Hand-over after the visit to the hobby-shop chain.

They want a ready-to-fly micro quadcopter for people who have learned to hover and now want flips and fast turns, indoors and in the garden. Volume is 100,000 a year.

What they asked for:
- Flying mass 100 g, cell included.
- Full lift 1.8 N. It should also fly with their 10 g camera, which hangs under the nose on two 1.6 mm tapping screws 12 mm apart, driven upward.
- 12 minutes of mixed flying, at an average draw of 11 W.
- It must run on the cell they already stock: 3.7 V, 650 mAh, 17 g, 30 x 50 x 6.5 mm, with the length varying from 49.2 to 50.8 mm, and a keyed two-pole plug rated 10 A. Owners change it at the field, without tools.
- It must answer their existing 2.4 GHz transmitter. Transmitter and charger are not ours.
- It ships assembled in a tray 350 mm square and 50 mm deep, with the rotors standing at any angle.
- At least 10 mm of clearance under the body, for short grass and gravel.
- It will be crashed. They want it to survive a 1 m fall onto a hard floor, landing on one corner.
- Owners repair it at home with small hand tools and no soldering, motors included.
- The pilot must be able to tell front from rear at dusk.
- The body stands in sunlight for whole summers and must keep its colour.

Money: the shelf price is about 100 dollars, so our factory cost has to stay under 30 dollars, cell included.

On our side: we are a plastics moulder with a small metal shop and bench assembly. The toolroom builds moulds that open straight in two halves. Side slides would go to an outside toolmaker, and this price doesn't carry that.

# The design

**What 100 g and 12 minutes ask of the rotors**

The cell holds 0.65 Ah x 3.7 V = 2.4 Wh, and 12 minutes at 11 W use 2.2 Wh. There is almost nothing to waste, so hovering has to be cheap. For a given lift, the power put into the air falls as the rotor grows.

The 350 mm tray sets the upper limit. With 140 mm rotors on shafts 166.2 mm apart, the craft is 306 mm wide and neighbouring discs pass 26 mm apart. Rotors of 160 mm with the same gap would come to 346 mm and leave no room for packing.

I estimate 3.2 mN m per rotor at 3,750 rpm in hover. That is 1.26 W each, or 5 W for four. Propellers of 65 mm mounted straight on the motors would need 140/65 = 2.15 times as much, 10.8 W at the shafts. Motor losses would then take the draw well over 11 W.

**Brushed motors and one gear stage**

Brushless motors would last longer, but each needs a bridge of six transistors. A brushed motor needs one transistor and one diode. The 30 dollar aim decides for brushed, coreless 8.5 x 20 mm motors.

Such a motor gives 0.77 mN m per ampere and idles at about 0.16 A. At its rated 1.8 A that is 1.26 mN m, far too little to turn the rotor directly. One spur stage of 11 to 78 teeth, 7.09 to 1, at 90 % efficiency gives:
- 8 mN m at the rated 1.8 A
- 11.5 mN m at 2.5 A, where the controller limits the current

A rotor at full lift, 0.45 N at 5,000 rpm, needs an estimated 5.6 mN m and 1.3 A. The rest is for quick run-up. The motor then turns at 35,500 rpm, against 46,000 unloaded.

Module 0.3 puts the axes 13.35 mm apart. The largest driving force on a tooth is 11.5 mN m / 11.7 mm = 1 N. On a 1.5 mm face that is about 6 MPa, and moulded acetal stands some 20. A blade that strikes the floor loads the teeth harder, which has still to be worked out. The pinion is brass, turned and hobbed. Moulded centres vary, so the teeth have 0.09 mm of backlash and 0.105 mm of root clearance. The axes may come about 0.1 mm close before the gears bind.

**A shaft that never squeezes its bearings**

Each rotor shaft runs in two 3 x 6 x 2 mm ball bearings. Lift goes from the rotor through its screw into the shaft, and from the shaft's lower head into the lower bearing's inner ring. The outer ring bears on a shoulder in the frame.

Two flats drive both gear and rotor. Between the gear's hub and the rotor's sleeve there is 0.3 mm of float, and the screw's head stops on the shaft's steel end. Tightening the screw therefore loads neither the bearings nor the nylon hub.

The shaft is cold headed from stainless wire, then milled, tapped and ground. The rotors are moulded in nylon, in two hands, with edges 0.62 mm thick.

**One frame, with the motors in its legs**

Separate arms joined to a centre piece could be replaced singly. But they add joints and screws, and the motor and rotor axes would still need a common part. I mould the well for the board, the four arms, the legs and the bearing bosses as one piece in 30 % glass-filled nylon. Each gear centre then comes from a single tool. The sprue in the well's floor is drilled out afterwards.

Each motor stands shaft up inside a leg, so its housing is also the landing gear. The seat is 8.54 mm for the 8.5 mm can, and three crush ribs at 8.41 mm grip it.

A closed tube would make the stiffest arm, but a mould in two halves can't core it. The arm is an open channel with a 1.3 mm roof. Its walls thicken from 1 mm at the leg to about 2 mm at the root, where the bending moment is greatest.

**Lenses that close the arms and carry light**

A polycarbonate moulding clips under each arm. It covers the motor's leads, holds the foot, and backs the motor from below. Between its post and the motor there is 0.5 mm of play, so landings go into the leg and not into the brush cap.

Lamps on the board's corners shine into the lenses. The front pair is orange and the rear pair clear, which gives the pilot his direction at dusk. The feet are soft TPE, pushed into the lenses.

**Cell below, board above**

With the cell over the board, the canopy would come off at every change. I put it in a tray under the frame, where it slides in from behind. A foam pad takes up the spread in length, and a sprung tongue with a 3 mm barb holds the cell.

The tray is unfilled nylon, because the tongue has to bend. Its floor is 11.9 mm above the ground, and its cooling slits are 1.6 mm wide to keep gravel out. Two bosses in front take the camera.

The board, 39 x 42 mm in FR4, sits in the well, held by two screws and located by two pins. The canopy's top stays level with the rotors, so the height is 42.9 mm.

**A canopy in two colours**

The canopy is ASA, which holds its colour in sunlight and lets radio through to the 31 mm aerial beneath. The orange front shell is bonded over a tongue of the black rear shell. The windscreens and scoop belong to the black piece and show through openings, so nothing is painted.

**Wiring**

Each motor has two 0.8 mm leads, which run in a groove inside the arm to a plug on the board. The motor plugs are rated 3 A with 22 AWG leads. These are 26 AWG and carry less, but full lift takes only 1.3 A, and the controller cuts the motors if the 2.5 A limit lasts 0.3 s. The battery plug is rated 10 A. Four motors running up together draw just that, and the board's own current comes on top, which breaks the rating until the same 0.3 s cut-off ends it. The limit must come down to 2.4 A a motor, which leaves 0.4 A for the board. There is no switch: pulling the plug stops everything.

**Assembly and repair**

Bearings and motors go into the frame first, then the battery socket and the board. The motor plugs come up through the arm roots while the channels are still open. Lenses, canopy and tray follow, then shaft, gear, rotor and screw at each corner, and the cell last.

All screws take one 1.5 mm hex key. A small flat driver holds the shaft by a slot in its head. To change a motor, the owner removes cell, tray, canopy and lens, pulls the plug and pushes the can out by its pinion.

**Check against the brief**

- Mass 100 g: missed. I estimate 107 g, of which 24 g is the main frame and 5 g the tray. I spent that weight on crash strength. Taking 7 g out of the frame would weaken arms that already fail the fall, so I have to ask the chain whether it accepts 107 g plus what stronger arms add.
- Lift 1.8 N: not shown. Four rotors at 0.45 N give it, but each motor then needs about 3.6 V, so lift will fall as the cell runs down. Even 3.7 V sags below that at 5.3 A: a lower gear ratio or a faster winding has to be worked out, then tested.
- Flips and fast turns: to be tested, with lighter rotors if they run up too slowly.
- Camera: the mounts fit. 1.8 N is about 1.6 times the 117 g total; flight to be tested.
- 12 minutes: probably missed, to be tested. 2.4 Wh at 11 W is 13 minutes from a completely emptied cell, but 10.5 with the usual fifth left in it. The draw must fall to 9.6 W, or I have to ask the chain for a larger cell.
- Stocked cell, changed without tools: the fit is met, for lengths from 49.2 to 50.8 mm: the 52 mm bay leaves the 3 mm foam 2.8 to 1.2 mm. Whether foam flattened by a long cell still holds a short one is to be tested. How easily fingers grip the plug, with 5 mm between it and the canopy's tail, is to be tested.
- Transmitter link: to be tested, once the chain gives us its radio protocol.
- Shipping tray: met, 306 mm wide in 350 and 42.9 mm high in 50.
- Clearance 10 mm: met without the camera, 11.9 mm. The camera's screw bosses end 14.5 mm above the ground, so a camera that reaches more than 4.5 mm below them breaks the limit; to be tested with theirs, and the legs lengthened if it does.
- 1 m fall on one corner: missed. I estimate that an arm reaches its limit at 14 N and 20 mm of bending, ½ x 14 N x 20 mm = 0.14 J, and that such a fall asks 0.25 J of it. The arm's walls and roof must be thickened until it takes 25 N at the same 20 mm, ½ x 25 N x 20 mm = 0.25 J; the thickness has to be worked out and drop-tested, and it will add mass. The model below still has the weaker arms: they and the chain's answer on mass hold up its release.
- Home repair: to be tested. Motors, gears, shafts and rotors come off with a key and a driver, without soldering. Owners have no press for the pinion, so I have spare motors sold with it pressed on and with the plug on their leads. But the pressed-in bearings are awkward to get out, so a small puller must join the spares.
- Front and rear at dusk: to be tested.
- Colour in sunlight: to be tested. ASA was chosen for the canopy, but the orange rotors are nylon and may fade sooner. They and the lenses need UV-stabilised grades.
- Cost under 30 dollars: not costed. Brushed motors, two-half moulds, a one-piece frame and no painting serve it. Parts, mould cavities and bench time for 100,000 a year must be worked out before release.

The gears and bearings are open, so grit will wear them. That stays open: the gears need a cover, and the bearings shields and deeper seats, at some mass and cost. The moulded gears at least are quickly replaced at home, while a worn pinion means a new motor.

design.py (build123d, millimetres) builds the pieces and their assembly, and ends with product, the parts list, where each made piece names the folder of its shop programs. Its other words: bodies: what moves as one, the first standing still; joins: how the copies of a body hold; joints: a tree, each at 0 in the pose drawn; couples: gears, screws, belts and cables; cables: drawn only; order: each copy with the way it comes from, and how far; show: about six seconds of the product at work; yearly: how many are made in a year; spec: the ratings, loads, sizes and flows of such a product; drives: what moves each axis; balances: it walks, flies, swims or balances. Part 1 of 2:

FILE: design.py
"""The nose points to -y, the feet stand on z = 0."""
import math
from functools import cache

from build123d import *


# ---- Layout. An arm's sizes run along it from the centre (r, its X) and across it (t, its Y; -t is toward the nose or tail).
SHAFT_R = 235 / 2
HEIGHT = 42.9
GROUND_CLEARANCE = 11.9
WALL = 1.0
DRAFT = 1.0
LEAD_IN = 0.3
# corner: the arm's bearing, the hand of arm and rotor (1: the rotor turns counterclockwise from above), the blades' angle
CORNERS = {"front left": (-45, 1, -56), "front right": (-135, -1, -118), "rear right": (135, 1, -33), "rear left": (45, -1, 28)}

# ---- Spur stage
MODULE, PRESSURE_ANGLE = 0.3, 20
PINION_TEETH, GEAR_TEETH = 11, 78
PINION_SHIFT = 0.3  # the gear has as much the other way
DEDENDUM = 1.35  # modules: deep roots keep the tips from bottoming where the moulded centres come out close
PINION_BACKLASH, GEAR_BACKLASH = 0.02, 0.07
RATIO = GEAR_TEETH / PINION_TEETH
MOTOR_R = SHAFT_R - MODULE * (PINION_TEETH + GEAR_TEETH) / 2
PINION_D = MODULE * (PINION_TEETH + 2 + 2 * PINION_SHIFT)
PINION_Z, PINION_L, PINION_LEAD_IN = 28.2, 3.7, 0.2
PINION_BORE = 1.0
TOOTH_CHAMFER = 0.3  # on the ends that slide into mesh
GEAR_Z, GEAR_FACE, GEAR_RIM_D = 28.7, 1.5, 20.0
GEAR_SPOKES, SPOKE_W, SPOKE_T, SPOKE_SWEEP, SPOKE_FILLET = 3, 2.4, 1.4, 11.0, 1.2
SPOKE_HAUNCH = 1.1  # the spokes deepen toward the hub
GEAR_HUB_D, GEAR_HUB_TOP, GEAR_NOSE_D = 4.7, 32.9, 4.0

# ---- Motor: coreless 8.5 x 20
MOTOR_D, MOTOR_L, MOTOR_TOP = 8.5, 20.0, 26.9
MOTOR_SHAFT_D, MOTOR_SHAFT_OUT = PINION_BORE, 5.0
KNURL_D, KNURL_L = 1.08, 3.0  # a straight knurl on the shaft's end cuts into the pinion's drilled bore
MOTOR_LEAD_D, MOTOR_LEAD_T, MOTOR_LEAD_BEND = 0.8, -1.5, 2.5  # 26 AWG, thin wall
MOTOR_FIT = 0.04  # play in the seat that centres the can; the crush ribs alone grip it, so that a thumb on the pinion pushes it out
MOTOR_END_PLAY = 0.5  # between the brush cap and the lens's post: landings go from the cup into the leg's arch

# ---- Rotor shaft in two ball bearings MR63 (3 x 6 x 2)
BEARING_BORE, BEARING_D, BEARING_W, BEARING_INNER_D = 3.0, 6.0, 2.0, 4.1
BALL_D, BALL_CIRCLE = 1.0, 4.5
BOSS_D, BOSS_BOTTOM, BOSS_TOP, BOSS_BORE = 8.2, 18.5, 26.3, 5.2
SEAT_PRESS = 0.04  # centres the bearings in the frame; each is also shut in against its shoulder
END_FLOAT = 0.3  # between the gear's hub and the rotor's sleeve, so that the screw never loads the bearings
SHAFT_D, SHAFT_TOP = 2.99, 41.6
SPIGOT_D, SPIGOT_L, SPIGOT_CONE = 2.4, 1.1, 0.5  # the shaft's end passes through the hub's floor, and the screw's head stops on steel
SHAFT_HEAD_D, SHAFT_HEAD_H, SHAFT_STEP_D, SHAFT_STEP_H = 5.0, 0.7, 3.9, 0.2
SHAFT_SLOT_W, SHAFT_SLOT_H = 0.6, 0.35  # a driver holds the shaft up by this slot and turns its flats into gear and rotor
SHAFT_FLATS, FLATS_Z, KEY_LEAD_IN = 2.5, GEAR_Z, 0.8  # two flats drive the gear and the rotor
KEY_PLAY = 0.04
SCREW_D, SCREW_L, SCREW_PITCH = 1.6, 5.0, 0.35
SCREW_HEAD_D, SCREW_HEAD_H, SCREW_KEY = 3.2, 1.1, 1.5
TAP_DRILL, TAP_DEPTH, TAP_DRILL_DEPTH = 1.25, 5.6, 6.6
PILOT_D, CLEAR_D, SCREW_BOSS_D, HEAD_ROOM_D = 1.3, 1.8, 3.5, 3.6
NEST_H, NEST_PLAY = 0.8, 0.1  # a funnel round each screw hole takes the end of the other piece's boss

# ---- Rotor
ROTOR_D = 140.0
HUB_D, HUB_BOTTOM, SLEEVE_D = 8.4, 39.9, 5.8
HUB_SEAT_Z, HUB_RECESS_D, SLEEVE_BOTTOM = SHAFT_TOP, 3.9, GEAR_HUB_TOP + END_FLOAT
BLADE_EDGE = 0.62  # land at the leading and trailing edge
# radius, leading edge (across, height), trailing edge (across, height), camber, thickness
BLADE = [(1, 3.2, 42.2, -14.8, 33.2, 1.4, 1.3), (14, 3.2, 42.2, -13.8, 33.6, 1.4, 1.1), (28, 3.2, 42.2, -12.8, 35.6, 1.2, 1.0),
         (42, 3.1, 42.2, -11.8, 37.4, 1.0, 0.9), (56, 2.9, 42.1, -10.7, 39.2, 0.8, 0.85), (71, 2.5, 42.0, -9.4, 40.9, 0.5, 0.8)]
BLADE_ROOT = [(1.5, -3.0), (6.5, -6.4), (14.0, -13.9)]  # the trailing edge runs in to the hub
BLADE_TIP_R = 4.0

# ---- Main frame
# r, the two edges, height of the top and of the rim
ARM = [(19, -16.0, 11.2, 28.9, 24.6), (26, -13.3, 9.1, 28.9, 24.6), (32, -10.8, 7.7, 28.7, 24.5), (38, -8.8, 6.6, 28.3, 24.3),
       (48, -6.6, 5.6, 27.0, 23.2), (60, -5.1, 4.9, 24.5, 20.8), (78, -4.3, 4.2, 19.7, 15.9), (99, -3.6, 3.6, 14.3, 10.5)]
ARM_BEVEL_W, ARM_BEVEL_H, ARM_ROOF = 2.0, 1.2, 1.3
# r, the walls at the two edges: they thicken toward the root as the bending moment grows
ARM_WALLS = [(19, 2.2, 2.0), (33, 2.0, 2.0), (43, 1.15, 2.0), (60, 1.15, 1.9), (80, 1.0, 1.1), (99, 1.0, 1.0)]
CHANNEL_BEVEL_W, CHANNEL_BEVEL_H = 0.9, 0.55
HAUNCH_T, HAUNCH = 1.2, [(19, 3.8), (26, 3.6), (31, 1.2), (35, -0.2)]  # r, depth under the rim: the walls run down the well's side
# a fence beside the -t wall stiffens the arm, and forms the groove into which the motor's two leads are pressed
FENCE_R, FENCE_T, GROOVE_W = (33.5, 87.5), 1.0, 0.9
PINCHES, PINCH_L, PINCH_GAP = (35.5, 62.0, 86.0), 1.4, 0.7
WINDOW = [(38.4, -4.8), (58.7, -1.9), (58.7, 1.7), (38.4, 2.8)]
GUSSET_T, GUSSET_GAP = 0.85, 1.6
GUSSET = [(88.0, 16.9), (93.5, 17.2), (98.6, 20.4)]
LEG_BOTTOM, LEG_TOP = 2.3, MOTOR_TOP + WALL
LEG_FOOT = [(97.9, 3.8), (100.6, 5.15), (105.5, 5.15), (110.3, 3.3)]
LEG_HEAD = [(98.3, 3.4), (102.0, 5.75), (105.8, 5.75), (110.6, 3.6)]
LEG_ARCH = [(99.0, 10.5), (103.6, 8.2), (105.8, LEG_BOTTOM)]
LEG_SLOT_W, LEG_SLOT_TOP, MOTOR_WINDOW_D, MOTOR_SEAT = 4.8, 17.0, 6.6, 1.8
COLLAR_Z, COLLAR = 16.5, [(107.3, 5.3), (110.8, 3.85)]  # the leg's outer facets step out above the slot
RING_D, RING_T, RING_TOP, RING_BORE, RING_FLARE = 27.3, 0.85, 30.4, 24.4, 10
RING_END = (100.3, 4.7)
RING_SIDE = [(100.3, 22.4), (104.0, 23.2), (109.0, 25.3), (116.0, 26.7), (132.0, 27.1), (132.0, RING_TOP), (106.0, RING_TOP), (102.8, 30.9), (101.8, 30.7), (100.3, 28.2)]
RING_RIBS, RIB_T, WEB_T = 3, 0.85, 1.05
WEB = [(109.2, 16.5), (111.5, 16.5), (114.0, 18.8), (115.6, 18.8), (115.6, BOSS_TOP - 0.1), (109.2, LEG_TOP - 0.1)]
BRACKET_R, BRACKET = 107.3, [(COLLAR_Z - 0.1, 0.9, 5.7), (LEG_TOP - 0.1, 1.2, 7.6)]  # height, thickness, reach
# bearing round the motor, height: two ribs stand low on the slotted leg, which springs, and the can slides out at about 15 N
CRUSH_RIBS, CRUSH_W, CRUSH_L, CRUSH_RAMP, CRUSH_PRESS = [(60, 9.6), (180, 12.6), (300, 9.6)], 0.8, 1.4, 1.2, 0.09
# the lens's catch rises from the cup's wall to a seat between the gussets: 9 long and bent 0.65, it is strained by 1.4 % at most
HOOK_R, HOOK_ROOT, HOOK_SEAT, HOOK_PLAY, HOOK_HEAD = 96.1, 5.7, 14.85, 0.15, 1.4
HOOK_T, HOOK_ROOT_T, HOOK_W, HOOK_BARB = 1.1, 1.6, 1.3, 0.7
HOOK_SLOT, HOOK_SLIT, HOOK_WINDOW = 2.3, 1.0, 1.0
TUB_X, TUB_Y, TUB_R = 21.7, 27.5, 28.0  # the well for the board
TUB_BOTTOM, TUB_WAIST, TUB_TOP = 20.6, 24.6, 28.9
FLOOR_RIB_W, FLOOR_RIB_H, SPRUE_HOLE_D = 1.4, 1.6, 4.5
MOUTH_T, MOUTH_SILL = (-1.0, 2.2), 25.0  # the lamp's light passes from the well into each arm
NOTCH_R, NOTCH_T = (TUB_R, 32.6), (-6.8, 0.6)  # a motor's plug comes up through the roof here, on the leads' side of the light pipe
TRAY_SCREW, TRAY_SEAT = (35.0, -2.9), 21.0
CANOPY_FRONT_SCREW, CANOPY_REAR_SCREWS = (0, -30.0), [(-6.8, 30.0), (6.8, 30.0)]
TOWER_D, TOWER_SEAT, TOWER_TOP = 5.8, 27.9, 29.0

# ---- Board and plugs
BOARD_W, BOARD_L, BOARD_T, BOARD_R, BOARD_Z = 39.0, 42.0, 1.0, 26.3, 24.8
BOARD_SCREWS = [(-16.3, 0), (16.3, 0)]
BOARD_RESTS = [(x, y) for x in (-12.0, 12.0) for y in (-18.5, 18.5)]
BOARD_PINS, BOARD_PIN_D, BOARD_PIN_HOLE_D = BOARD_RESTS[2:], 1.4, 1.5  # two rests end in pins, which square the gyro and the lamps to the frame
BOARD_TOP = BOARD_Z + BOARD_T
SOCKET_R, SOCKET_T = 16.3, -5.3  # the motor sockets, each square to its arm; JST EH, 2.5 mm pitch, top entry
SOCKET_W, SOCKET_DEPTH, SOCKET_H, SOCKET_FLOOR, SOCKET_PITCH = 7.5, 3.8, 6.0, 1.6, 2.5
PLUG_W, PLUG_TOP, PLUG_BODY = 7.0, 8.1, (2.7, 6.0)
# the battery's keyed socket lies in a cradle behind the well, low enough for two fingers to pinch the plug under the canopy's tail
POWER_W, POWER_H, POWER_L, POWER_PITCH = 6.0, 3.6, 10.0, 2.5
POWER_Y, POWER_Z, POWER_PLUG_OUT = 25.6, TUB_BOTTOM + WALL, 6.0
CLIP_W, CLIP_END = 8.6, 34.6
POWER_LEAD_D, POWER_BEND = 1.3, 4.0  # 22 AWG, thin wall
POWER_PADS = [(x, POWER_Y - 3 * POWER_BEND) for x in (-3.1, 3.1)]
LAMP_D, LAMP_Y, LAMP_Z, LAMP_PINS_Y, LAMP_PITCH = 3.0, 25.2, 27.6, 19.0, 2.54
ARM_LAMP_R = 24.3
AERIAL_AT, AERIAL_D, AERIAL_RISE, AERIAL_L = (0, -19.2), 0.7, 7.0, 31.0  # a quarter wave at 2.4 GHz

# ---- Lens and foot
# r, the two edges, height of the underside
LENS = [(28.5, -6.7, 5.8, 19.6), (33, -7.6, 5.7, 19.6), (38, -7.5, 5.6, 19.6), (48, -5.9, 5.0, 19.6), (60, -4.6, 4.4, 18.6), (78, -3.9, 3.8, 14.5), (96, -3.3, 3.3, 9.8)]
LENS_WALL, LENS_GAP, LENS_HOLLOW_END = 1.1, 0.03, 50.0
PIPE_T, PIPE_W, PIPE_TOP = 0.6, 2.4, 27.0  # leads the lamp's light to the window
# height, the inner end (r, half width), the flank's start (r, half width)
CUP = [(1.4, 99.8, 2.2, 101.8, 3.7), (3.2, 97.2, 2.8, 100.6, 4.9), (6.5, 96.0, 3.0, 100.8, 5.3), (9.0, 94.4, 3.1, 100.9, 5.35), (12.4, 88.4, 3.15, 101.0, 5.4)]
CUP_FLOOR = CUP[0][0] + LENS_WALL
TAB_END, TAB_W, TAB_TOP, TAB_GROOVES = 112.0, 4.5, 5.0, 1.5
POST_R = (106.6, 108.2)
FLUTES, FLUTE_D, FLUTE_DEPTH = (41.5, 45.0, 48.5, 52.0, 55.5), 1.4, 0.18  # they cross the window and spread its light
GRIPS, GRIP_R, GRIP_D, GRIP_PROUD = (3.7, 5.1), (101.4, 104.0), 1.0, 0.2  # two beads on each flank of the cup
FOOT_R, FOOT_D, FOOT_STEM_D, FOOT_BARB_D = 103.6, 6.6, 2.4, 3.2

# ---- Battery and lower frame
CELL_W, CELL_L, CELL_T, CELL_FRONT = 30.0, 50.0, 6.5, -16.0
TRAY_FLOOR = 1.6  # at the skids and the tongue; between them it is one wall thick and stands off the ground
CELL_Z, CELL_REAR = GROUND_CLEARANCE + TRAY_FLOOR, CELL_FRONT + CELL_L
FOAM_W, FOAM_H, FOAM_T, FOAM_CORNER, FOAM_ROOM = 14.0, 5.0, 3.0, 1.0, 2.0  # a foam pad keeps a cell of 49.2 to 50.8 against the latch
BAY_W, BAY_FRONT, TRAY_REAR = CELL_W + 1.0, CELL_FRONT - FOAM_ROOM, CELL_REAR + 0.5
TRAY_RAMP = (3.5, 1.0)  # the floor's front edge rises like a sledge's
THUMB_NOTCH = [(28.0, 19.6), (31.0, CELL_Z + 2.0)]  # y, z: the side walls drop, so that the cell's tail can be pinched
EAR_Z, EAR_T, EAR_END, EAR_SIDES = 18.3, 1.25, 38.3, (-7.0, 2.0)
EAR_SEAT = TRAY_SEAT - 1.1
TRAY_PANEL = [(2.0, -13.0), (14.5, -13.0), (14.5, 6.0), (2.0, 6.0)]
VENTS, VENT_W, VENT_L, VENT_Y = (5.0, 8.3, 11.6), 1.6, 15.0, -3.5  # too narrow for gravel
MOUNTS, MOUNT_Z = [(x, BAY_FRONT - 2.3) for x in (-6.0, 6.0)], 14.5
# a tapered tongue keeps the battery in: about 4 N on its end bend it by the barb's height and free the cell, at 1.8 % strain
LATCH_L, LATCH_ROOT_W, LATCH_W, LATCH_SLOT = 18.0, 22.0, 12.0, 1.6
LATCH_BARB, LATCH_LAND, LATCH_RAMP = 3.0, 1.0, 5.2
KEY_HOLE_D = 2.5  # the key reaches the canopy's rear screws through the floor

# ---- Canopy. Its skin hangs in a net of half lines from nose to tail, each from the skirt up to the roof:
# skirt (x, y), then waist, shoulder, belt, roof edge and roof (x, y, z)
SKIN = [
    ((0, -46.7), (0, -45.3, 21.6), (0, -43.8, 27.5), (0, -40.6, 29.1), (0, -27.3, 38.0), (0, -17.0, 41.3)),
    ((5.3, -45.5), (5.2, -44.1, 21.6), (5.2, -42.5, 27.4), (4.5, -39.6, 29.1), (3.4, -27.2, 37.9), (2.0, -16.8, 41.3)),
    ((10.0, -42.2), (9.8, -41.0, 21.6), (9.6, -39.4, 27.6), (8.3, -36.8, 29.6), (6.4, -26.5, 37.8), (3.8, -16.3, 41.2)),
    ((13.2, -39.4), (12.8, -38.3, 21.6), (12.2, -36.0, 28.0), (10.7, -33.4, 30.4), (8.2, -25.3, 38.0), (4.8, -15.7, 41.2)),
    ((14.1, -41.3), (14.1, -40.5, 21.8), (14.4, -36.2, 29.0), (12.0, -31.0, 30.9), (9.3, -24.2, 38.2), (5.3, -15.1, 41.2)),
    ((16.5, -40.5), (16.4, -39.8, 22.4), (16.8, -34.8, 30.2), (13.0, -28.6, 31.5), (10.1, -22.9, 38.5), (5.7, -14.4, 41.2)),
    ((19.8, -35.7), (19.6, -35.2, 28.4), (19.0, -31.7, 32.4), (13.9, -25.8, 32.1), (10.7, -21.2, 38.9), (6.0, -13.4, 41.3)),
    ((22.7, -28.0), (22.3, -27.8, 29.5), (21.4, -26.0, 34.4), (14.8, -21.5, 33.1), (11.4, -18.3, 39.4), (6.4, -11.5, 41.4)),
    ((24.7, -19.0), (24.3, -19.0, 30.0), (23.2, -18.0, 35.0), (15.3, -15.5, 34.0), (11.9, -13.5, 40.0), (6.7, -8.5, 41.6)),
    ((24.6, -10.0), (24.2, -10.0, 30.0), (22.6, -9.5, 33.8), (15.8, -8.0, 34.8), (12.3, -7.0, 40.5), (6.8, -4.5, 41.7)),
    ((23.9, -1.0), (23.5, -1.0, 29.8), (21.4, -1.0, 32.8), (16.3, 0, 36.4), (12.6, 0, 40.8), (7.0, 0, 41.8)),
    ((24.0, 8.0), (23.6, 8.0, 30.0), (22.0, 8.0, 34.6), (16.5, 8.0, 37.4), (12.8, 8.0, 40.9), (7.0, 6.0, 41.8)),
    ((24.0, 16.0), (23.6, 16.0, 30.4), (22.9, 16.0, 36.8), (16.3, 15.0, 37.3), (12.8, 15.0, 40.6), (6.8, 11.0, 41.6)),
    ((22.9, 27.0), (22.5, 26.9, 30.4), (22.0, 26.6, 36.8), (14.8, 25.0, 37.2), (11.6, 24.0, 39.9), (6.0, 17.0, 41.1)),
    ((19.3, 35.7), (19.0, 35.4, 30.4), (18.5, 34.9, 35.8), (12.5, 34.0, 36.9), (10.0, 32.5, 39.0), (4.8, 22.0, 40.7)),
    ((11.0, 40.9), (10.9, 40.5, 30.4), (10.5, 39.4, 35.8), (8.0, 37.6, 37.2), (6.0, 35.0, 38.9), (2.8, 24.0, 40.5)),
    ((0, 42.7), (0, 42.3, 30.4), (0, 40.2, 35.8), (0, 38.2, 37.3), (0, 35.6, 38.9), (0, 24.5, 40.5)),
]
SKIN_BASE, SKIN_LIP, SKIN_CROWN = 17.0, 20.4, 42.0
REAR_BOSS_TOP = 39.6
CANOPY_WALL, REAR_PROUD, BEAD_PROUD, SEAM_GAP = 1.05, 0.25, 0.65, 0.1
SKIRT = [(-70.0, 18.9), (-36.0, 18.9), (-33.9, 27.6), (-33.4, 28.6), (-32.3, 29.0), (15.0, 29.0), (22.0, 30.6), (30.0, 31.0), (36.0, 30.2), (70.0, 30.2)]  # y, z
SEAM = [(3.8, -5.6), (8.3, 12.6), (15.1, 13.8), (22.4, -2.6), (26.0, -4.2)]
BEAD = [(0, 15.0), (15.8, 15.0), (23.2, -1.5), (27.0, -3.0)]  # a raised band runs behind the seam and takes in the louvres
LOUVRES = [(-1.6, 6.0), (3.3, 8.0), (8.1, 10.0)]  # y, width
LOUVRE_L = 2.8
VEE = [(1.6, 10.7), (5.2, 14.0)]
CORNER_VENT = [(3.4, 10.9), (6.1, 10.9), (6.6, 13.8)]
SIDE_OPENING = [(20.3, 19.8), (19.3, 18.8), (15.6, 22.0), (13.5, 28.5), (12.2, 34.7), (14.3, 35.0), (17.1, 32.4), (19.3, 28.0)]
FIN_X, FIN_Y, FIN_TOP = (3.1, 7.5), (14.5, 37.6), 41.6
FIN_PEAK, FIN_TAIL = 32.8, 38.6  # each fin falls from its peak to this height at its end, round an exhaust opening
EXHAUST_X, EXHAUST_Y = (4.1, 6.5), (34.0, 36.0)
PAD_X, PAD_Y, PAD_TOP = (3.4, 7.6), (15.9, 18.8), 42.2
DIMPLE, DIMPLE_D = (6.2, 17.2), 1.0
NOSE_LIP, NOSE_LIP_TOP, NOSE_LIP_PROUD = 12.6, 20.7, 0.4  # a bead along the nose's edge, between the fenders
SCOOP = [(2.7, -22.8), (3.5, -15.3)]
SCOOP_TOP, SCOOP_CORE = 42.0, 39.1
# the two windscreen openings in the front shell: their upper and their lower edge, from the pillar back
SCREEN_UPPER = [(2.6, -27.7), (6.4, -26.3), (9.6, -23.2), (11.3, -17.5), (11.8, -10.0), (11.8, -1.0), (11.6, 9.0)]
SCREEN_LOWER = [(3.7, -40.0), (6.6, -38.0), (9.8, -34.3), (13.0, -27.6), (14.6, -19.4), (15.0, -11.3), (14.6, -1.0), (13.8, 8.6)]
PANE_SUNK = 0.45
LINER_GAP, LINER_T, LINER_LAP = 0.05, 0.9, 1.2  # the rear shell runs on under the front one, and carries panes and scoop
LINER = [(3.0, -40.3), (7.0, -38.3), (10.3, -34.4), (13.6, -27.7), (15.3, -19.4), (15.7, -11.3), (15.3, -1.0), (14.4, 16.0)]

UP = (Align.CENTER, Align.CENTER, Align.MIN)
DOWN = (Align.CENTER, Align.CENTER, Align.MAX)


# ---- Helpers
def along(rows, x):
    """The row at x, on smooth curves through the rows that never overshoot them."""
    rates = [[(v - u) / (b[0] - a[0]) for u, v in zip(a, b)] for a, b in zip(rows, rows[1:])]
    slopes = [rates[0], *([2 * p * q / (p + q) if p * q > 0 else 0 for p, q in zip(a, b)] for a, b in zip(rates, rates[1:])), rates[-1]]
    k = max([0, *(i for i in range(len(rows) - 1) if rows[i][0] <= x)])
    h = rows[k + 1][0] - rows[k][0]
    s = (x - rows[k][0]) / h
    return [(1 + 2 * s) * (1 - s) ** 2 * a + s * (1 - s) ** 2 * h * p + s * s * (3 - 2 * s) * b + s * s * (s - 1) * h * q
            for a, b, p, q in zip(rows[k], rows[k + 1], slopes[k], slopes[k + 1])]


def steps(first, last, count):
    return [first + (last - first) * i / count for i in range(count + 1)]


def arm_top(r):
    return along(ARM, r)[3]


def arm_rim(r):
    return along(ARM, r)[4]


def groove_t(r):
    """The middle of the leads' groove."""
    return along(ARM, r)[1] + along(ARM_WALLS, r)[1] + GROOVE_W / 2


def about_x(half):
    return [*((x, -y) for x, y in half), *((x, y) for x, y in reversed(half) if y)]


def about_y(half):
    return [*half, *((-x, y) for x, y in reversed(half) if x)]


def outline(points, plane=Plane.XY, radius=0.0, grow=0.0):
    """A polygon on a plane, grown all round and with rounded corners."""
    turn = sum(a[0] * b[1] - a[1] * b[0] for a, b in zip(points, [*points[1:], points[0]]))
    with BuildSketch(plane) as sketch:
        Polygon(*(points if turn > 0 else points[::-1]), align=None)
        if grow:
            offset(amount=grow, kind=Kind.INTERSECTION)
        if radius:
            fillet(sketch.vertices(), radius)
    return sketch.sketch


def level(z):
    return Plane.XY.offset(z)


def band(xs, ys, z):
    """A level rectangle between two X and two Y."""
    return outline([(xs[0], ys[0]), (xs[1], ys[0]), (xs[1], ys[1]), (xs[0], ys[1])], level(z))


def pilot_hole(depth):
    """A tapping screw's pilot with its lead-in, rising from the origin."""
    with BuildPart() as hole:
        Cylinder(PILOT_D / 2, depth, align=UP)
        Cone(SCREW_D / 2 + 0.05, PILOT_D / 2, LEAD_IN, align=UP)
    return hole.part


def nest():
    """The funnel that centres a screw boss, rising from the face on which it stands."""
    with BuildPart() as funnel:
        Cone(SCREW_BOSS_D / 2 + NEST_PLAY, SCREW_BOSS_D / 2 + NEST_PLAY + LEAD_IN, NEST_H + 0.1, align=UP)
    return funnel.part


def on_arm(corner, r, t, z):
    """A point of an arm, in the craft's coordinates."""
    bearing, hand, _ = CORNERS[corner]
    return Vector(r, hand * t, z).rotate(Axis.Z, bearing)


def on_arms(shape):
    """A shape of the front left arm, on all four."""
    hands = {1: shape, -1: shape.mirror(Plane.XZ)}
    return [hands[hand].rotate(Axis.Z, bearing) for bearing, hand, _ in CORNERS.values()]


def teeth(count, shift, backlash):
    """The outline of an involute spur gear, with a tooth on +X."""
    angle, pitch = math.radians(PRESSURE_ANGLE), MODULE * count / 2
    base, tip, root = pitch * math.cos(angle), pitch + MODULE * (1 + shift), pitch - MODULE * (DEDENDUM - shift)
    involute = lambda a: math.tan(a) - a
    half = (MODULE * (math.pi / 2 + 2 * shift * math.tan(angle)) - backlash) / (2 * pitch) + involute(angle)
    edges = []
    for i in range(count):
        def flank(radius, side, tooth=i):
            a = 2 * math.pi * tooth / count + side * (half - involute(math.acos(min(base / radius, 1))))
            return Vector(radius * math.cos(a), radius * math.sin(a))
        radii = steps(max(base, root), tip, 2)
        edges += [Edge.make_three_point_arc(*(flank(r, side) for r in radii)) for side in (-1, 1)]
        edges += [Edge.make_line(flank(root, side), flank(base, side)) for side in (-1, 1) if root < base]
        edges += [Edge.make_line(flank(tip, -1), flank(tip, 1)), Edge.make_line(flank(root, 1), flank(root, -1, i + 1))]
    return Face(Wire(edges))


def shaft_profile(grow=0.0):
    """The shaft's upper end, from its full diameter to the tip."""
    cone = SHAFT_TOP - SPIGOT_L
    return [(SHAFT_D / 2 + grow, cone - SPIGOT_CONE), (SPIGOT_D / 2 + grow, cone), (SPIGOT_D / 2 + grow, SHAFT_TOP), (0, SHAFT_TOP)]


# ---- Main frame
def arm_body(inset=0.0):
    """The arm's bevelled beam; with an inset, in shares of its walls, the channel under it."""
    sections = []
    for r in steps(ARM[0][0], ARM[-1][0] - 0.9 * bool(inset), 14):
        _, t0, t1, top, rim = along(ARM, r)
        _, wall0, wall1 = along(ARM_WALLS, r)
        t0, t1, top = t0 + inset * wall0, t1 - inset * wall1, top - inset * ARM_ROOF
        low, lean = (rim - 1, -0.06) if inset else (rim, 0)
        wide, high = ARM_BEVEL_W + inset * (CHANNEL_BEVEL_W - ARM_BEVEL_W), ARM_BEVEL_H + inset * (CHANNEL_BEVEL_H - ARM_BEVEL_H)
        points = [(t0 + lean, low), (t1 - lean, low), (t1 - 0.07, top - high), (t1 - wide, top), (t0 + wide, top), (t0 + 0.07, top - high)]
        sections.append(Wire.make_polygon([(r, t, z) for t, z in points]))
    return Solid.make_loft(sections)


def fence():
    sections = []
    for r in steps(*FENCE_R, 11):
        t, low, high = groove_t(r) + GROOVE_W / 2, arm_rim(r) + 0.1, arm_top(r) - ARM_ROOF / 2
        sections.append(Wire.make_polygon([(r, t + 0.02, low), (r, t + FENCE_T - 0.04, low), (r, t + FENCE_T + 0.02, high), (r, t - 0.04, high)]))
    return Solid.make_loft(sections)


def pinch(r):
    """A bead on the fence, ramped below, that squeezes the leads and keeps them in the groove."""
    def plan(gap, rise):
        corners = [(-PINCH_L / 2, GROOVE_W + 0.3), (-0.2, gap), (0.2, gap), (PINCH_L / 2, GROOVE_W + 0.3)]
        return outline([(r + s, groove_t(r + s) - GROOVE_W / 2 + t) for s, t in corners], level(arm_rim(r) + rise))
    with BuildPart() as bead:
        loft([plan(GROOVE_W + 0.1, 0.4), plan(PINCH_GAP, 1.0), plan(PINCH_GAP, 2.9)], ruled=True)
    return bead.part


def haunch(edge):
    """The web under the arm's -t (0) or +t (1) wall, where that meets the well."""
    sections, inward = [], 1 - 2 * edge
    for r in steps(HAUNCH[0][0] + 0.5, HAUNCH[-1][0], 6):
        t, low, high = along(ARM, r)[1 + edge] + inward * 0.12, arm_rim(r) - along(HAUNCH, r)[1], arm_rim(r) + 0.6
        lean = (high - low) * math.tan(math.radians(DRAFT))
        sections.append(Wire.make_polygon([(r, t + inward * s, z) for s, z in ((lean, low), (HAUNCH_T - lean, low), (HAUNCH_T, high), (0, high))]))
    return Solid.make_loft(sections)


def ring_outline(z, inset=0.0):
    """The guard ring, which flares upward, drawn out to two upright horns beside the pinion."""
    radius, (r, t) = RING_D / 2 - inset - (RING_TOP - z) * math.tan(math.radians(RING_FLARE)), RING_END
    with BuildSketch(level(z)) as sketch:
        with BuildLine():
            hoop = CenterArc((SHAFT_R, 0), radius, -135, 270)
            ends = [(r - 0.5, side * (t - 0.2 - 1.07 * inset)) for side in (1, -1)]
            TangentArc(hoop @ 1, ends[0], tangent=hoop % 1)
            TangentArc(hoop @ 0, ends[1], tangent=-(hoop % 0))
            Line(*ends)
        make_face()
    return sketch.sketch


def leg_arch(gap=0.0):
    """What is cut from the leg's inner side to show the lens's cup, seen from the side; with a gap, the cup's edge, which bears on the arch's crown."""
    (r0, z0), (r1, z1), (r2, z2) = LEG_ARCH
    drop = 0.1 * bool(gap)
    with BuildSketch(Plane.XZ) as arch:
        with BuildLine():
            ThreePointArc((r0, z0 - drop), (r1 - 0.7 * gap, z1 - 0.7 * gap), (r2 - gap, z2))
            Polyline((r2 - gap, z2), (r2 - gap + 0.1, 0), (80, 0), (80, arm_rim(80) - drop), (r0, z0 - drop))
        make_face()
    return arch.sketch


@cache
def pod():
    """Leg with the motor's socket, bearing boss and guard ring."""
    with BuildPart() as part:
        # guard ring
        loft([ring_outline(22), ring_outline(32)])
        extrude(outline(RING_SIDE, Plane.XZ), RING_D, both=True, mode=Mode.INTERSECT)
        loft([ring_outline(LEG_TOP, RING_T + 0.1), ring_outline(32, RING_T - 0.05)], mode=Mode.SUBTRACT)
        with Locations((SHAFT_R, 0, 21)):
            Cone(RING_BORE / 2 + 0.03, RING_BORE / 2 - 0.05, 8, align=UP, mode=Mode.SUBTRACT)
        # leg, bevelled at its inner top edge
        loft([outline(about_x(LEG_FOOT), level(LEG_BOTTOM)), outline(about_x(LEG_HEAD), level(LEG_TOP))])
        extrude(outline([(98, LEG_TOP - 1.8), (100, LEG_TOP + 0.3), (98, LEG_TOP + 0.3)], Plane.XZ), 6, both=True, mode=Mode.SUBTRACT)
        extrude(leg_arch(), 8, both=True, mode=Mode.SUBTRACT)
        # the collar, and two brackets under the ring
        extrude(outline(about_x(COLLAR), level(COLLAR_Z)), LEG_TOP - COLLAR_Z, taper=-0.8)
        for side in (1, -1):
            loft([band((BRACKET_R - thick / 2, BRACKET_R + thick / 2), (side * 4, side * reach), z) for z, thick, reach in BRACKET])
        # bearing boss, tied to the leg by two webs and to the ring by three ribs
        with Locations((SHAFT_R, 0, BOSS_BOTTOM)):
            Cone(BOSS_D / 2 - 0.05, BOSS_D / 2 + 0.05, BOSS_TOP - BOSS_BOTTOM, align=UP)
        with BuildPart(mode=Mode.PRIVATE) as webs:
            extrude(band((MOTOR_R, SHAFT_R), (-LEG_SLOT_W / 2 - WEB_T, LEG_SLOT_W / 2 + WEB_T), LEG_TOP), -13, taper=0.6)
            extrude(outline(WEB, Plane.XZ), 5, both=True, mode=Mode.INTERSECT)
            extrude(band((MOTOR_R, SHAFT_R), (-LEG_SLOT_W / 2, LEG_SLOT_W / 2), LEG_TOP - 13), 14, taper=0.6, mode=Mode.SUBTRACT)
        add(webs.part)
        root, tip = BOSS_D / 2 - 0.6, RING_BORE / 2 + 0.4
        rib = outline([(root, BOSS_TOP - 2.2), (tip, LEG_TOP - 0.7), (tip, LEG_TOP + 0.2), (root, BOSS_TOP - 0.15)], Plane.XZ)
        with BuildPart(mode=Mode.PRIVATE) as ribs:
            extrude(rib, RIB_T / 2, both=True)
        with Locations((SHAFT_R, 0)), PolarLocations(0, RING_RIBS):
            add(ribs.part)
        # motor socket: a tapered way in, the straight seat, and a window for the pinion; the slot lets air at the can
        seat = (MOTOR_D + MOTOR_FIT) / 2
        bore = [(0, 1), (seat + 0.28, 1), (seat + 0.03, MOTOR_TOP - MOTOR_SEAT - 0.3), (seat, MOTOR_TOP - MOTOR_SEAT), (seat, MOTOR_TOP), (MOTOR_WINDOW_D / 2, MOTOR_TOP), (MOTOR_WINDOW_D / 2, 29), (0, 29)]
        revolve(outline([(MOTOR_R + r, z) for r, z in bore], Plane.XZ), Axis((MOTOR_R, 0, 0), (0, 0, 1)), mode=Mode.SUBTRACT)
        slot = [(-LEG_SLOT_W / 2 - 0.1, 1), (LEG_SLOT_W / 2 + 0.1, 1), (LEG_SLOT_W / 2 - 0.1, LEG_SLOT_TOP), (0.1 - LEG_SLOT_W / 2, LEG_SLOT_TOP)]
        extrude(outline(slot, Plane.YZ.offset(MOTOR_R)), 7, mode=Mode.SUBTRACT)
        # three crush ribs grip the can against the motor's torque
        crest, half = (MOTOR_D - CRUSH_PRESS) / 2, CRUSH_L / 2
        with BuildPart(mode=Mode.PRIVATE) as ribs:
            extrude(outline(about_x([(crest, half), (seat + 0.3, half + CRUSH_RAMP)]), Plane.XZ), CRUSH_W / 2, both=True)
        with Locations([Location((MOTOR_R, 0, z), (0, 0, bearing)) for bearing, z in CRUSH_RIBS]):
            add(ribs.part)
        # bearing seats, each with a lead-in and a shoulder for the outer ring
        seat, low, high = (BEARING_D - SEAT_PRESS) / 2, BOSS_BOTTOM + BEARING_W, BOSS_TOP - BEARING_W
        bore = [(0, BOSS_BOTTOM), (seat + 0.15, BOSS_BOTTOM), (seat, BOSS_BOTTOM + 0.3), (seat, low), (BOSS_BORE / 2 + 0.05, low), (BOSS_BORE / 2, high),
                (seat, high), (seat, BOSS_TOP - 0.3), (seat + 0.15, BOSS_TOP), (0, BOSS_TOP)]
        revolve(outline([(SHAFT_R + r, z) for r, z in bore], Plane.XZ), Axis((SHAFT_R, 0, 0), (0, 0, 1)), mode=Mode.SUBTRACT)
    return part.part


def tub_outline(z, grow=0.0):
    corner = TUB_R * math.sqrt(2)
    half = [(corner - TUB_Y, -TUB_Y), (TUB_X, TUB_X - corner), (TUB_X, corner - TUB_X), (corner - TUB_Y, TUB_Y)]
    return outline(about_y(half), level(z), grow=grow)


@cache
def tub_limit():
    """Where the arms' channels end, against the well."""
    with BuildPart() as part:
        loft([tub_outline(23, 0.1), tub_outline(33, 0.6)])
    return part.part


@cache
def mouths():
    """The notches in the well's corners through which the light passes."""
    with BuildPart() as part:
        extrude(band((TUB_R - 10, TUB_R + 3), MOUTH_T, MOUTH_SILL), 8, taper=-DRAFT)
    return [notch & tub_limit() for notch in on_arms(part.part)]


@cache
def rear_notch():
    """The cradle's room for the battery's socket, with a lead-in; the status lamp looks out above it."""
    grip = POWER_W / 2 + 0.02
    half = [(grip, POWER_Z), (grip + 0.06, TUB_TOP - 1), (grip + 0.35, TUB_TOP), (grip + 0.45, 33)]
    with BuildPart() as part:
        extrude(outline(about_y(half), Plane.XZ.offset(2.5 - TUB_Y)), TUB_Y - CLIP_END - 3.5)
    return part.part


def plug_notch():
    with BuildPart() as part:
        with BuildSketch(level(26)) as notch:
            with Locations((NOTCH_R[1], sum(NOTCH_T) / 2)):
                Rectangle(NOTCH_R[1] - NOTCH_R[0] + WALL / 2, NOTCH_T[1] - NOTCH_T[0], align=(Align.MAX, Align.CENTER))
            fillet(notch.vertices().group_by(Axis.X)[-1], 1.0)
        extrude(amount=4)
    return part.part


def window_opening():
    with BuildPart() as part:
        extrude(outline(WINDOW, level(19), 0.8, 0.24), 11, taper=0.6)
    return part.part


def make_main_frame():
    with BuildPart() as beam:
        add([arm_body(), haunch(0), haunch(1)])
        (r0, z0), mid, (r1, z1) = GUSSET
        with BuildSketch(Plane.XZ.offset(GUSSET_GAP / 2)) as gusset:
            with BuildLine():
                ThreePointArc((r0, z0), mid, (r1, z1))
                Polyline((r1, z1), (r1, arm_top(r1) - 0.6), (r0, arm_top(r0) - 0.6), (r0, z0))
            make_face()
        rib = extrude(amount=GUSSET_T)
        mirror(rib, Plane.XZ)
    with BuildPart() as fittings:
        # the boss for the lower frame's screw hangs in the channel
        with Locations((*TRAY_SCREW, TRAY_SEAT)):
            Cone(SCREW_BOSS_D / 2 - 0.05, SCREW_BOSS_D / 2 + 0.05, arm_top(TRAY_SCREW[0]) - 0.5 - TRAY_SEAT, align=UP)
            add(pilot_hole(SCREW_L + 0.8), mode=Mode.SUBTRACT)
        add(pod())
    with BuildPart() as fences:
        add([fence(), *(pinch(r) for r in PINCHES)])
    with BuildPart() as openings:
        add(window_opening())
        add(plug_notch())
        # the slot that the lens's catch comes through, and the level seat for its barb
        edge, half = HOOK_R - 0.05, HOOK_W / 2 + 0.1
        extrude(band((edge, edge + HOOK_SLOT), (-half, half), HOOK_SEAT - 2), 4)
        extrude(band((edge - HOOK_BARB - 0.2, edge), (-half, half), HOOK_SEAT), 2)
    with BuildPart() as frame:
        add(on_arms(beam.part))
        add([channel - tub_limit() for channel in on_arms(arm_body(1))], mode=Mode.SUBTRACT)
        add(on_arms(fences.part))
        add(on_arms(openings.part), mode=Mode.SUBTRACT)
        add(on_arms(fittings.part))
        # the well, and the cradle for the battery's socket, which also keeps the cell's tail down
        waisted = ((TUB_BOTTOM, -0.08), (TUB_WAIST + 0.3, 0), (TUB_TOP + 0.05, -0.07))
        loft([tub_outline(z, grow) for z, grow in waisted], ruled=True)
        loft([band((-CLIP_W / 2 - grow, CLIP_W / 2 + grow), (TUB_Y - WALL / 2, CLIP_END + grow), z) for z, grow in waisted], ruled=True)
        # towers for the canopy's screws
        towers = (CANOPY_FRONT_SCREW, *CANOPY_REAR_SCREWS)
        with Locations([(x, y, TUB_WAIST - 0.1) for x, y in towers]):
            Cone(TOWER_D / 2 + 0.05, TOWER_D / 2 - 0.03, TOWER_TOP + NEST_H - TUB_WAIST + 0.1, align=UP)
        with Locations([(x, y, TOWER_TOP) for x, y in towers]):
            add(nest(), mode=Mode.SUBTRACT)
        with Locations([(x, y, TUB_WAIST - 0.3) for x, y in towers]):
            Cone(HEAD_ROOM_D / 2 + 0.05, HEAD_ROOM_D / 2, TOWER_SEAT - TUB_WAIST + 0.3, align=UP, mode=Mode.SUBTRACT)
            Cylinder(CLEAR_D / 2, 6, align=UP, mode=Mode.SUBTRACT)
        loft([tub_outline(TUB_BOTTOM + WALL, -WALL - 0.15), tub_outline(TUB_TOP + 1, -WALL)], mode=Mode.SUBTRACT)
        add([*mouths(), rear_notch()], mode=Mode.SUBTRACT)
        # two crossed ribs carry the arms' load over the floor, and lead the melt from the sprue, which is drilled out
        for bearing in (45, 135):
            section = about_y([(FLOOR_RIB_W / 2, TUB_BOTTOM + WALL / 2), (FLOOR_RIB_W / 2 - 0.06, TUB_BOTTOM + WALL + FLOOR_RIB_H)])
            extrude(outline(section, Plane.XZ.rotated((0, 0, bearing))), TUB_R - WALL / 2, both=True)
        with Locations((0, 0, TUB_BOTTOM + WALL)):
            Cone(SPRUE_HOLE_D / 2 + WALL + 0.1, SPRUE_HOLE_D / 2 + WALL, FLOOR_RIB_H + 0.1, align=UP)
            Cylinder(SPRUE_HOLE_D / 2, 8, mode=Mode.SUBTRACT)
        # the board's bosses and rests
        rise = BOARD_Z - TUB_BOTTOM - WALL
        with Locations([(x, y, TUB_BOTTOM + WALL) for x, y in BOARD_RESTS]):
            Cone(1.15, 1.05, rise, align=UP)
        with Locations([(x, y, BOARD_Z) for x, y in BOARD_PINS]):
            Cylinder(BOARD_PIN_D / 2, BOARD_T, align=UP)
        with Locations([(x, y, BOARD_TOP) for x, y in BOARD_PINS]):
            Cone(BOARD_PIN_D / 2, BOARD_PIN_D / 2 - LEAD_IN, 2 * LEAD_IN, align=UP)
        with Locations([(x, y, TUB_BOTTOM + WALL) for x, y in BOARD_SCREWS]):
            Cone(SCREW_BOSS_D / 2 + 0.07, SCREW_BOSS_D / 2, rise, align=UP)
        with Locations([Location((x, y, BOARD_Z), (180, 0, 0)) for x, y in BOARD_SCREWS]):
            add(pilot_hole(SCREW_L), mode=Mode.SUBTRACT)
    return frame.part


# ---- Lower frame
def tray_outline(z, grow=0.0, rear=TRAY_REAR):
    x, y = BAY_W / 2 + grow, BAY_FRONT - grow
    with BuildSketch(level(z)) as sketch:
        Polygon((-x, y), (x, y), (x, rear), (-x, rear), align=None)
        fillet(sketch.vertices().group_by(Axis.Y)[0], 2.5 + grow)
    return sketch.sketch


def thumb_notch():
    (y0, z0), (y1, z1) = THUMB_NOTCH
    with BuildPart() as part:
        extrude(outline([(y0, z0), (y1, z1), (TRAY_REAR + 1, z1), (TRAY_REAR + 1, z0)], Plane.YZ), BAY_W / 2 + 2 * WALL, both=True)
    return part.part


def barb(inset=0.0):
    """The latch's ramped barb; with an inset, the pocket that cores it from below."""
    y0, y1, y2 = CELL_REAR + inset, CELL_REAR + LATCH_LAND + 0.3 * inset, CELL_REAR + LATCH_LAND + LATCH_RAMP - 1.2 * inset
    top, half, lean = CELL_Z + LATCH_BARB - 1.1 * inset, LATCH_W / 2 - inset, 0.05 * bool(inset)
    side = [(y0, GROUND_CLEARANCE), (y2, GROUND_CLEARANCE), (y2 - lean, CELL_Z - 0.1 - 0.5 * inset), (max(y1, y0 + 0.8), top), (y0 + lean, top)]
    with BuildPart() as part:
        extrude(outline(side, Plane.YZ), half, both=True)
        extrude(outline(about_y([(half, GROUND_CLEARANCE), (half, CELL_Z), (half - 0.06, top)]), Plane.XZ), -50, mode=Mode.INTERSECT)
    return part.part

def make_lower_frame():
    with BuildPart() as ear:
        t0, t1 = EAR_SIDES
        extrude(outline([(14, t0 + 1), (EAR_END, t0), (EAR_END, t1), (17, t1 + 0.5)], level(EAR_Z), 2.0), EAR_T)
        with Locations((*TRAY_SCREW, EAR_Z)):
            Cone(TOWER_D / 2, TOWER_D / 2 - 0.1, TRAY_SEAT + NEST_H - EAR_Z, align=UP)
            Cylinder(HEAD_ROOM_D / 2, EAR_SEAT - EAR_Z, align=UP, mode=Mode.SUBTRACT)
            Cylinder(CLEAR_D / 2, 4, align=UP, mode=Mode.SUBTRACT)
        with Locations((*TRAY_SCREW, TRAY_SEAT)):
            add(nest(), mode=Mode.SUBTRACT)
    with BuildPart() as tray:
        loft([tray_outline(GROUND_CLEARANCE, WALL - 0.5), tray_outline(GROUND_CLEARANCE + 0.6, WALL), tray_outline(TUB_BOTTOM, WALL + 0.1)], ruled=True)
        nose, (run, rise) = BAY_FRONT - WALL - 0.1, TRAY_RAMP
        extrude(outline([(nose, GROUND_CLEARANCE), (nose + run, GROUND_CLEARANCE), (nose, GROUND_CLEARANCE + rise)], Plane.YZ), BAY_W, both=True, mode=Mode.SUBTRACT)
        add(on_arms(ear.part))
        with Locations([(x, y, MOUNT_Z) for x, y in MOUNTS]):
            Cone(SCREW_BOSS_D / 2, SCREW_BOSS_D / 2 + 0.06, EAR_Z + EAR_T - MOUNT_Z, align=UP)
            add(pilot_hole(SCREW_L + 1), mode=Mode.SUBTRACT)
        loft([tray_outline(CELL_Z, 0, TRAY_REAR + 4), tray_outline(TUB_BOTTOM + 0.1, 0.1, TRAY_REAR + 4)], mode=Mode.SUBTRACT)
        with Locations((0, TRAY_REAR, EAR_Z + EAR_T)):
            Box(BAY_W + 3, 28, 2, align=UP, mode=Mode.SUBTRACT)  # the walls pass under the rear lenses
        add(thumb_notch(), mode=Mode.SUBTRACT)
        # two panels lie back between the skids
        for side in (1, -1):
            extrude(outline([(side * x, y) for x, y in TRAY_PANEL], level(GROUND_CLEARANCE), 1.2), TRAY_FLOOR - WALL, mode=Mode.SUBTRACT)
        # cooling slits, the tongue's two slots, and the holes for the key
        root = CELL_REAR - LATCH_L
        with BuildSketch(level(GROUND_CLEARANCE)):
            with Locations([(side * x, VENT_Y) for x in VENTS for side in (1, -1)]):
                SlotOverall(VENT_L, VENT_W, rotation=90)
            for side in (1, -1):
                start, end = Vector(side * (LATCH_ROOT_W + LATCH_SLOT) / 2, root + LATCH_SLOT / 2), Vector(side * (LATCH_W + LATCH_SLOT) / 2, TRAY_REAR + 0.5)
                SlotCenterPoint((start + end) / 2, end, LATCH_SLOT)
            with Locations(CANOPY_REAR_SCREWS):
                Circle(KEY_HOLE_D / 2)
        extrude(amount=TRAY_FLOOR, mode=Mode.SUBTRACT)
        add(barb())
        add(barb(WALL + 0.2), mode=Mode.SUBTRACT)
    return tray.part


def make_cell_pad():
    """At its free thickness: the cell squeezes it by a third."""
    with BuildPart() as pad:
        with BuildSketch():
            RectangleRounded(FOAM_W, FOAM_H, FOAM_CORNER)
        extrude(amount=FOAM_T)
    return pad.part


# ---- Lens and foot
def lens_body(inset=0.0):
    """The light guide under the arm; with an inset, the hollow under its deep root."""
    sections = []
    for r in steps(LENS[0][0] + inset, LENS_HOLLOW_END, 5) if inset else steps(LENS[0][0], LENS[-1][0], 14):
        _, t0, t1, low = along(LENS, r)
        top = arm_rim(r) - LENS_GAP
        if inset:
            points = [(t0 + inset + 0.4, low - 1), (t1 - inset - 0.4, low - 1), (t1 - inset - 0.6, top - inset), (t0 + inset + 0.6, top - inset)]
        else:
            points = [(t0 + 0.45, low), (t1 - 0.45, low), (t1, top), (t0, top)]
        lean = 0.02 * (1 if inset else -1) * (r < LENS[0][0] + 2) - 0.02 * (inset > 0 and r > LENS_HOLLOW_END - 1)
        sections.append(Wire.make_polygon([(r + lean * (z - top), t, z) for t, z in points]))
    return Solid.make_loft(sections)


def window_block(grow, top):
    """The block that fills the arm's window, up to so much over the arm's top."""
    with BuildPart() as part:
        extrude(outline(WINDOW, level(18.5), 0.7, grow + 0.11), 11, taper=0.6)
        with BuildSketch(Plane.XZ):
            with BuildLine():
                crest = Spline([(r, arm_top(r) + top) for r in steps(36, 61, 5)])
                Polyline(crest @ 1, *((r, 18 if grow < 0 else arm_rim(r) - 0.6) for r in (61, 48, 36)), crest @ 0)
            make_face()
        extrude(amount=8, both=True, mode=Mode.INTERSECT)
    return part.part


def cup_body(inset=0.0):
    """The cup under the motor, in which the leads turn up into the arm; with an inset, its room."""
    rows = [(z, r + inset * lead, t - inset * 0.9, s + 0.3 * inset, w - inset * 0.95) for (z, r, t, s, w), lead in zip(CUP, (0.2, 1.3, 1.15, 1.6, 2.3))]
    if inset:
        rows[0] = (CUP[0][0] + inset, *rows[0][1:4], rows[0][4] + 0.4)
        rows[1] = (CUP[1][0] + inset / 2, *rows[1][1:])
        rows.append((15, rows[-1][1] - 1, *rows[-1][2:4], rows[-1][4] + 0.1))
    with BuildPart() as part:
        loft([outline(about_x([(r, t), (s, w), (109, w)]), level(z), 1.0 if inset else 2.0) for z, r, t, s, w in rows], ruled=True)
    return part.part


def hook_slits():
    with BuildPart() as part:
        with BuildSketch(Plane.YZ.offset(HOOK_R - HOOK_WINDOW)):
            with Locations([(side * (HOOK_W + HOOK_SLIT) / 2, HOOK_ROOT + 3.5) for side in (1, -1)]):
                SlotOverall(7, HOOK_SLIT, rotation=90)
            with Locations((0, HOOK_ROOT + HOOK_SLIT / 2)):
                Rectangle(HOOK_W + HOOK_SLIT, 7, align=(Align.CENTER, Align.MIN))
        extrude(amount=HOOK_WINDOW + HOOK_ROOT_T + 0.8)
    return part.part


@cache
def make_lens_a():
    with BuildPart() as cup:
        add(cup_body())
        for z in GRIPS:
            (z0, *_, w0), (z1, *_, w1) = CUP[1:3]
            flank = w0 + (w1 - w0) * (z - z0) / (z1 - z0)
            with Locations([(sum(GRIP_R) / 2, side * (flank + GRIP_PROUD - GRIP_D / 2), z) for side in (1, -1)]):
                Cylinder(GRIP_D / 2, GRIP_R[1] - GRIP_R[0], rotation=(0, 90, 0))
        extrude(leg_arch(LENS_GAP), 8, both=True, mode=Mode.INTERSECT)
    with BuildPart() as lens:
        add(lens_body())
        add(cup.part)
        add(cup_body(LENS_WALL), mode=Mode.SUBTRACT)
        # window block and light pipe, cored from below
        add(window_block(0, 0.15))
        with BuildPart(mode=Mode.SUBTRACT):
            with Locations([(r, 0, arm_top(r) + 0.15 + FLUTE_D / 2 - FLUTE_DEPTH) for r in FLUTES]):
                Cylinder(FLUTE_D / 2, 12, rotation=(90, 0, 0))
            extrude(outline(WINDOW, level(22), 0.4, -0.6), 9, mode=Mode.INTERSECT)
        plate = arm_rim(WINDOW[0][0]) - LENS_WALL / 2
        extrude(band((LENS[0][0] + 0.1, WINDOW[0][0] + 0.8), (PIPE_T - PIPE_W / 2, PIPE_T + PIPE_W / 2), plate), PIPE_TOP - plate, taper=DRAFT)
        add([lens_body(LENS_WALL), window_block(-LENS_WALL, 0.1 - LENS_WALL) & Solid.make_box(18, 20, 20, Plane((37, -10, 15)))], mode=Mode.SUBTRACT)
        with Locations((*TRAY_SCREW, 22)):
            Cylinder(SCREW_BOSS_D / 2 + 0.15, 4, align=UP, mode=Mode.SUBTRACT)
        # the tab in the leg's slot, and the post that backs the motor
        low = CUP[0][0]
        (r0, r1), can = POST_R, MOTOR_TOP - MOTOR_L - MOTOR_END_PLAY
        tab = [(FOOT_R, low), (r1 + 1, low), (TAB_END - 0.7, CUP_FLOOR - 0.4), (TAB_END, TAB_TOP - 0.7), (TAB_END - 0.5, TAB_TOP), (r1 + 0.1, TAB_TOP - 0.5),
               (r1, can), (r0, can), (r0 - 0.2, CUP_FLOOR), (FOOT_R, CUP_FLOOR)]
        with BuildPart(mode=Mode.PRIVATE) as release:
            extrude(outline(tab, Plane.XZ), TAB_W, both=True)
            extrude(outline(about_y([(TAB_W / 2, low), (TAB_W / 2, CUP_FLOOR), (TAB_W / 2 - 0.15, 8)]), Plane.YZ), SHAFT_R, mode=Mode.INTERSECT)
            with Locations([(r1 + 0.5, side * TAB_GROOVES / 2, TAB_TOP - 0.7) for side in (1, -1)]):
                Box(4, 0.6, 1, align=(Align.MIN, Align.CENTER, Align.MIN), mode=Mode.SUBTRACT)
        add(release.part)
        with Locations((FOOT_R, 0, low)):
            Cylinder(FOOT_STEM_D / 2, 2, align=UP, mode=Mode.SUBTRACT)
        # the catch: two round-ended slits free it from the cup's wall, and a window under its barb lets the mould form the square ledge;
        # the hex key, pushed down between the gussets onto its ramp, opens it
        ledge, back = HOOK_SEAT + HOOK_PLAY, HOOK_R + HOOK_ROOT_T
        add(hook_slits(), mode=Mode.SUBTRACT)
        hook = [(HOOK_R, HOOK_ROOT + HOOK_SLIT / 2), (back, HOOK_ROOT - HOOK_SLIT / 2), (HOOK_R + HOOK_T, ledge + HOOK_HEAD), (HOOK_R + 0.2, ledge + HOOK_HEAD),
                (HOOK_R - HOOK_BARB, ledge + 0.25), (HOOK_R - HOOK_BARB, ledge), (HOOK_R, ledge)]
        extrude(outline(hook, Plane.XZ), HOOK_W / 2, both=True)
    return lens.part


def make_lens_b():
    with BuildPart() as lens:
        add(make_lens_a())
        mirror(about=Plane.XZ, mode=Mode.REPLACE)
    return lens.part


def make_foot():
    top = CUP[0][0]
    with BuildPart() as foot:
        with BuildSketch(Plane.XZ):
            with BuildLine():
                Line((0, 0), (1, 0))
                TangentArc((1, 0), (FOOT_D / 2, top - 0.4), tangent=(1, 0))
                Polyline((FOOT_D / 2, top - 0.4), (FOOT_D / 2, top), (FOOT_STEM_D / 2, top), (FOOT_STEM_D / 2, CUP_FLOOR), (FOOT_BARB_D / 2, CUP_FLOOR),
                         (FOOT_BARB_D / 2, CUP_FLOOR + 0.3), (0.9, CUP_FLOOR + 1.1), (0, CUP_FLOOR + 1.1), (0, 0))
            make_face()
        revolve(axis=Axis.Z)
    return foot.part


# ---- Canopy
@cache
def skin(grow=0.0):
    """The canopy's body as a solid, grown or shrunk along its normals."""
    half = []
    for (x, y), waist, shoulder, belt, edge, roof in SKIN:
        lip = (x * 0.995, y * 0.997, SKIN_LIP)
        crown = (0.3 * roof[0], 2 + 0.3 * (roof[1] - 2), SKIN_CROWN)
        half.append([Vector(p) for p in ((x, y, SKIN_BASE), lip, waist, shoulder, belt, edge, roof, crown)])
    net = half + [[Vector(-p.X, p.Y, p.Z) for p in line] for line in half[-2:0:-1]]
    count, last = len(net), len(net[0]) - 1

    def facet(j, i):
        a, b = net[j % count], net[(j + 1) % count]
        return (b[i + 1] - a[i]).cross(a[i + 1] - b[i]).normalized()

    def moved(j, i):
        if i == last:
            return net[j][i] + Vector(0, 0, grow)
        normals = [facet(j - a, max(i - b, 0)) for a in (0, 1) for b in (0, 1)]
        normals = normals if i else [Vector(n.X, n.Y, 0).normalized() for n in normals]
        mean = sum(normals, Vector()).normalized()
        return net[j][i] + mean * (grow * 4 / sum(n.dot(mean) for n in normals)) + Vector(0, 0, 0 if i else grow)

    def blend(points, s):
        """The point at s on the chain of parabolas that the points span."""
        k = min(int(s), len(points) - 3)
        a, b, c, s = *points[k:k + 3], s - k
        return (a + b) * (0.5 * (1 - s) ** 2) + b * (2 * s * (1 - s)) + (b + c) * (0.5 * s * s)

    lines = [[moved(j, i) for i in range(last + 1)] for j in range(count)]
    # a point halfway on either side keeps the shoulder and the belt crisp
    lines = [[a * 2 - b, b, c, (c + d) / 2, d, (d + e) / 2, e, e + (f - e) * 0.4, f, g, h * 2 - g] for a, b, c, d, e, f, g, h in lines]
    rings, spans = [], len(lines[0]) - 2
    for s in steps(0, spans, 4 * spans):
        ring = [blend(line, s) for line in lines]
        points = [blend([ring[-1], *ring, ring[0]], k / 2 + 0.5 if k < 2 * count - 1 else 0) for k in range(2 * count)]
        points = points[count:] + points[:count]
        rings.append(Wire([Edge.make_spline(points, periodic=True, parameters=list(range(2 * count + 1)))]))
    return Solid.make_loft(rings)


def under_skirt():
    with BuildPart() as part:
        extrude(outline([*SKIRT, (SKIRT[-1][0], 0), (SKIRT[0][0], 0)], Plane.YZ), 50, both=True)
    return part.part


def behind_seam(grow):
    with BuildPart() as part:
        extrude(outline(about_y([*SEAM, (30, SEAM[-1][1]), (30, 50)]), level(15), grow=grow), 30)
    return part.part


def screens(gap=0.0):
    """The two windscreen openings; with a gap, the panes in them."""
    def edge(points, turn):
        line = Edge.make_spline([Vector(p) for p in points])
        end = 2 * gap / line.length
        return Spline([line @ s + (line % s).rotate(Axis.Z, turn) * gap for s in steps(end, 1 - end, 14)])
    with BuildPart() as part:
        with BuildSketch(level(25)):
            with BuildLine():
                upper, lower = edge(SCREEN_UPPER, -90), edge(SCREEN_LOWER, 90)
                Line(upper @ 0, lower @ 0)
                Line(upper @ 1, lower @ 1)
            make_face()
        extrude(amount=20, dir=(0, 0, 1))
        mirror(about=Plane.YZ)
    return part.part


def make_canopy_front():
    with BuildPart() as boss:
        with Locations((*CANOPY_FRONT_SCREW, TOWER_TOP)):
            Cone(SCREW_BOSS_D / 2, SCREW_BOSS_D / 2 + 0.1, 10, align=UP)
            add(pilot_hole(SCREW_L - 0.2), mode=Mode.SUBTRACT)
        add(skin(-CANOPY_WALL / 2), mode=Mode.INTERSECT)
    with BuildPart() as lip:
        extrude(band((-NOSE_LIP, NOSE_LIP), (-50, -35), SKIN_BASE + 1), NOSE_LIP_TOP - SKIN_BASE - 1)
        add(skin(NOSE_LIP_PROUD), mode=Mode.INTERSECT)
    with BuildPart() as canopy:
        add(skin())
        add(lip.part)
        add(skin(-CANOPY_WALL), mode=Mode.SUBTRACT)
        add(under_skirt(), mode=Mode.SUBTRACT)
        add(behind_seam(SEAM_GAP), mode=Mode.SUBTRACT)
        extrude(outline(about_y(SCOOP), level(36), 0.5, SEAM_GAP), 8, mode=Mode.SUBTRACT)
        add(screens(), mode=Mode.SUBTRACT)
        add(boss.part)
    return canopy.part
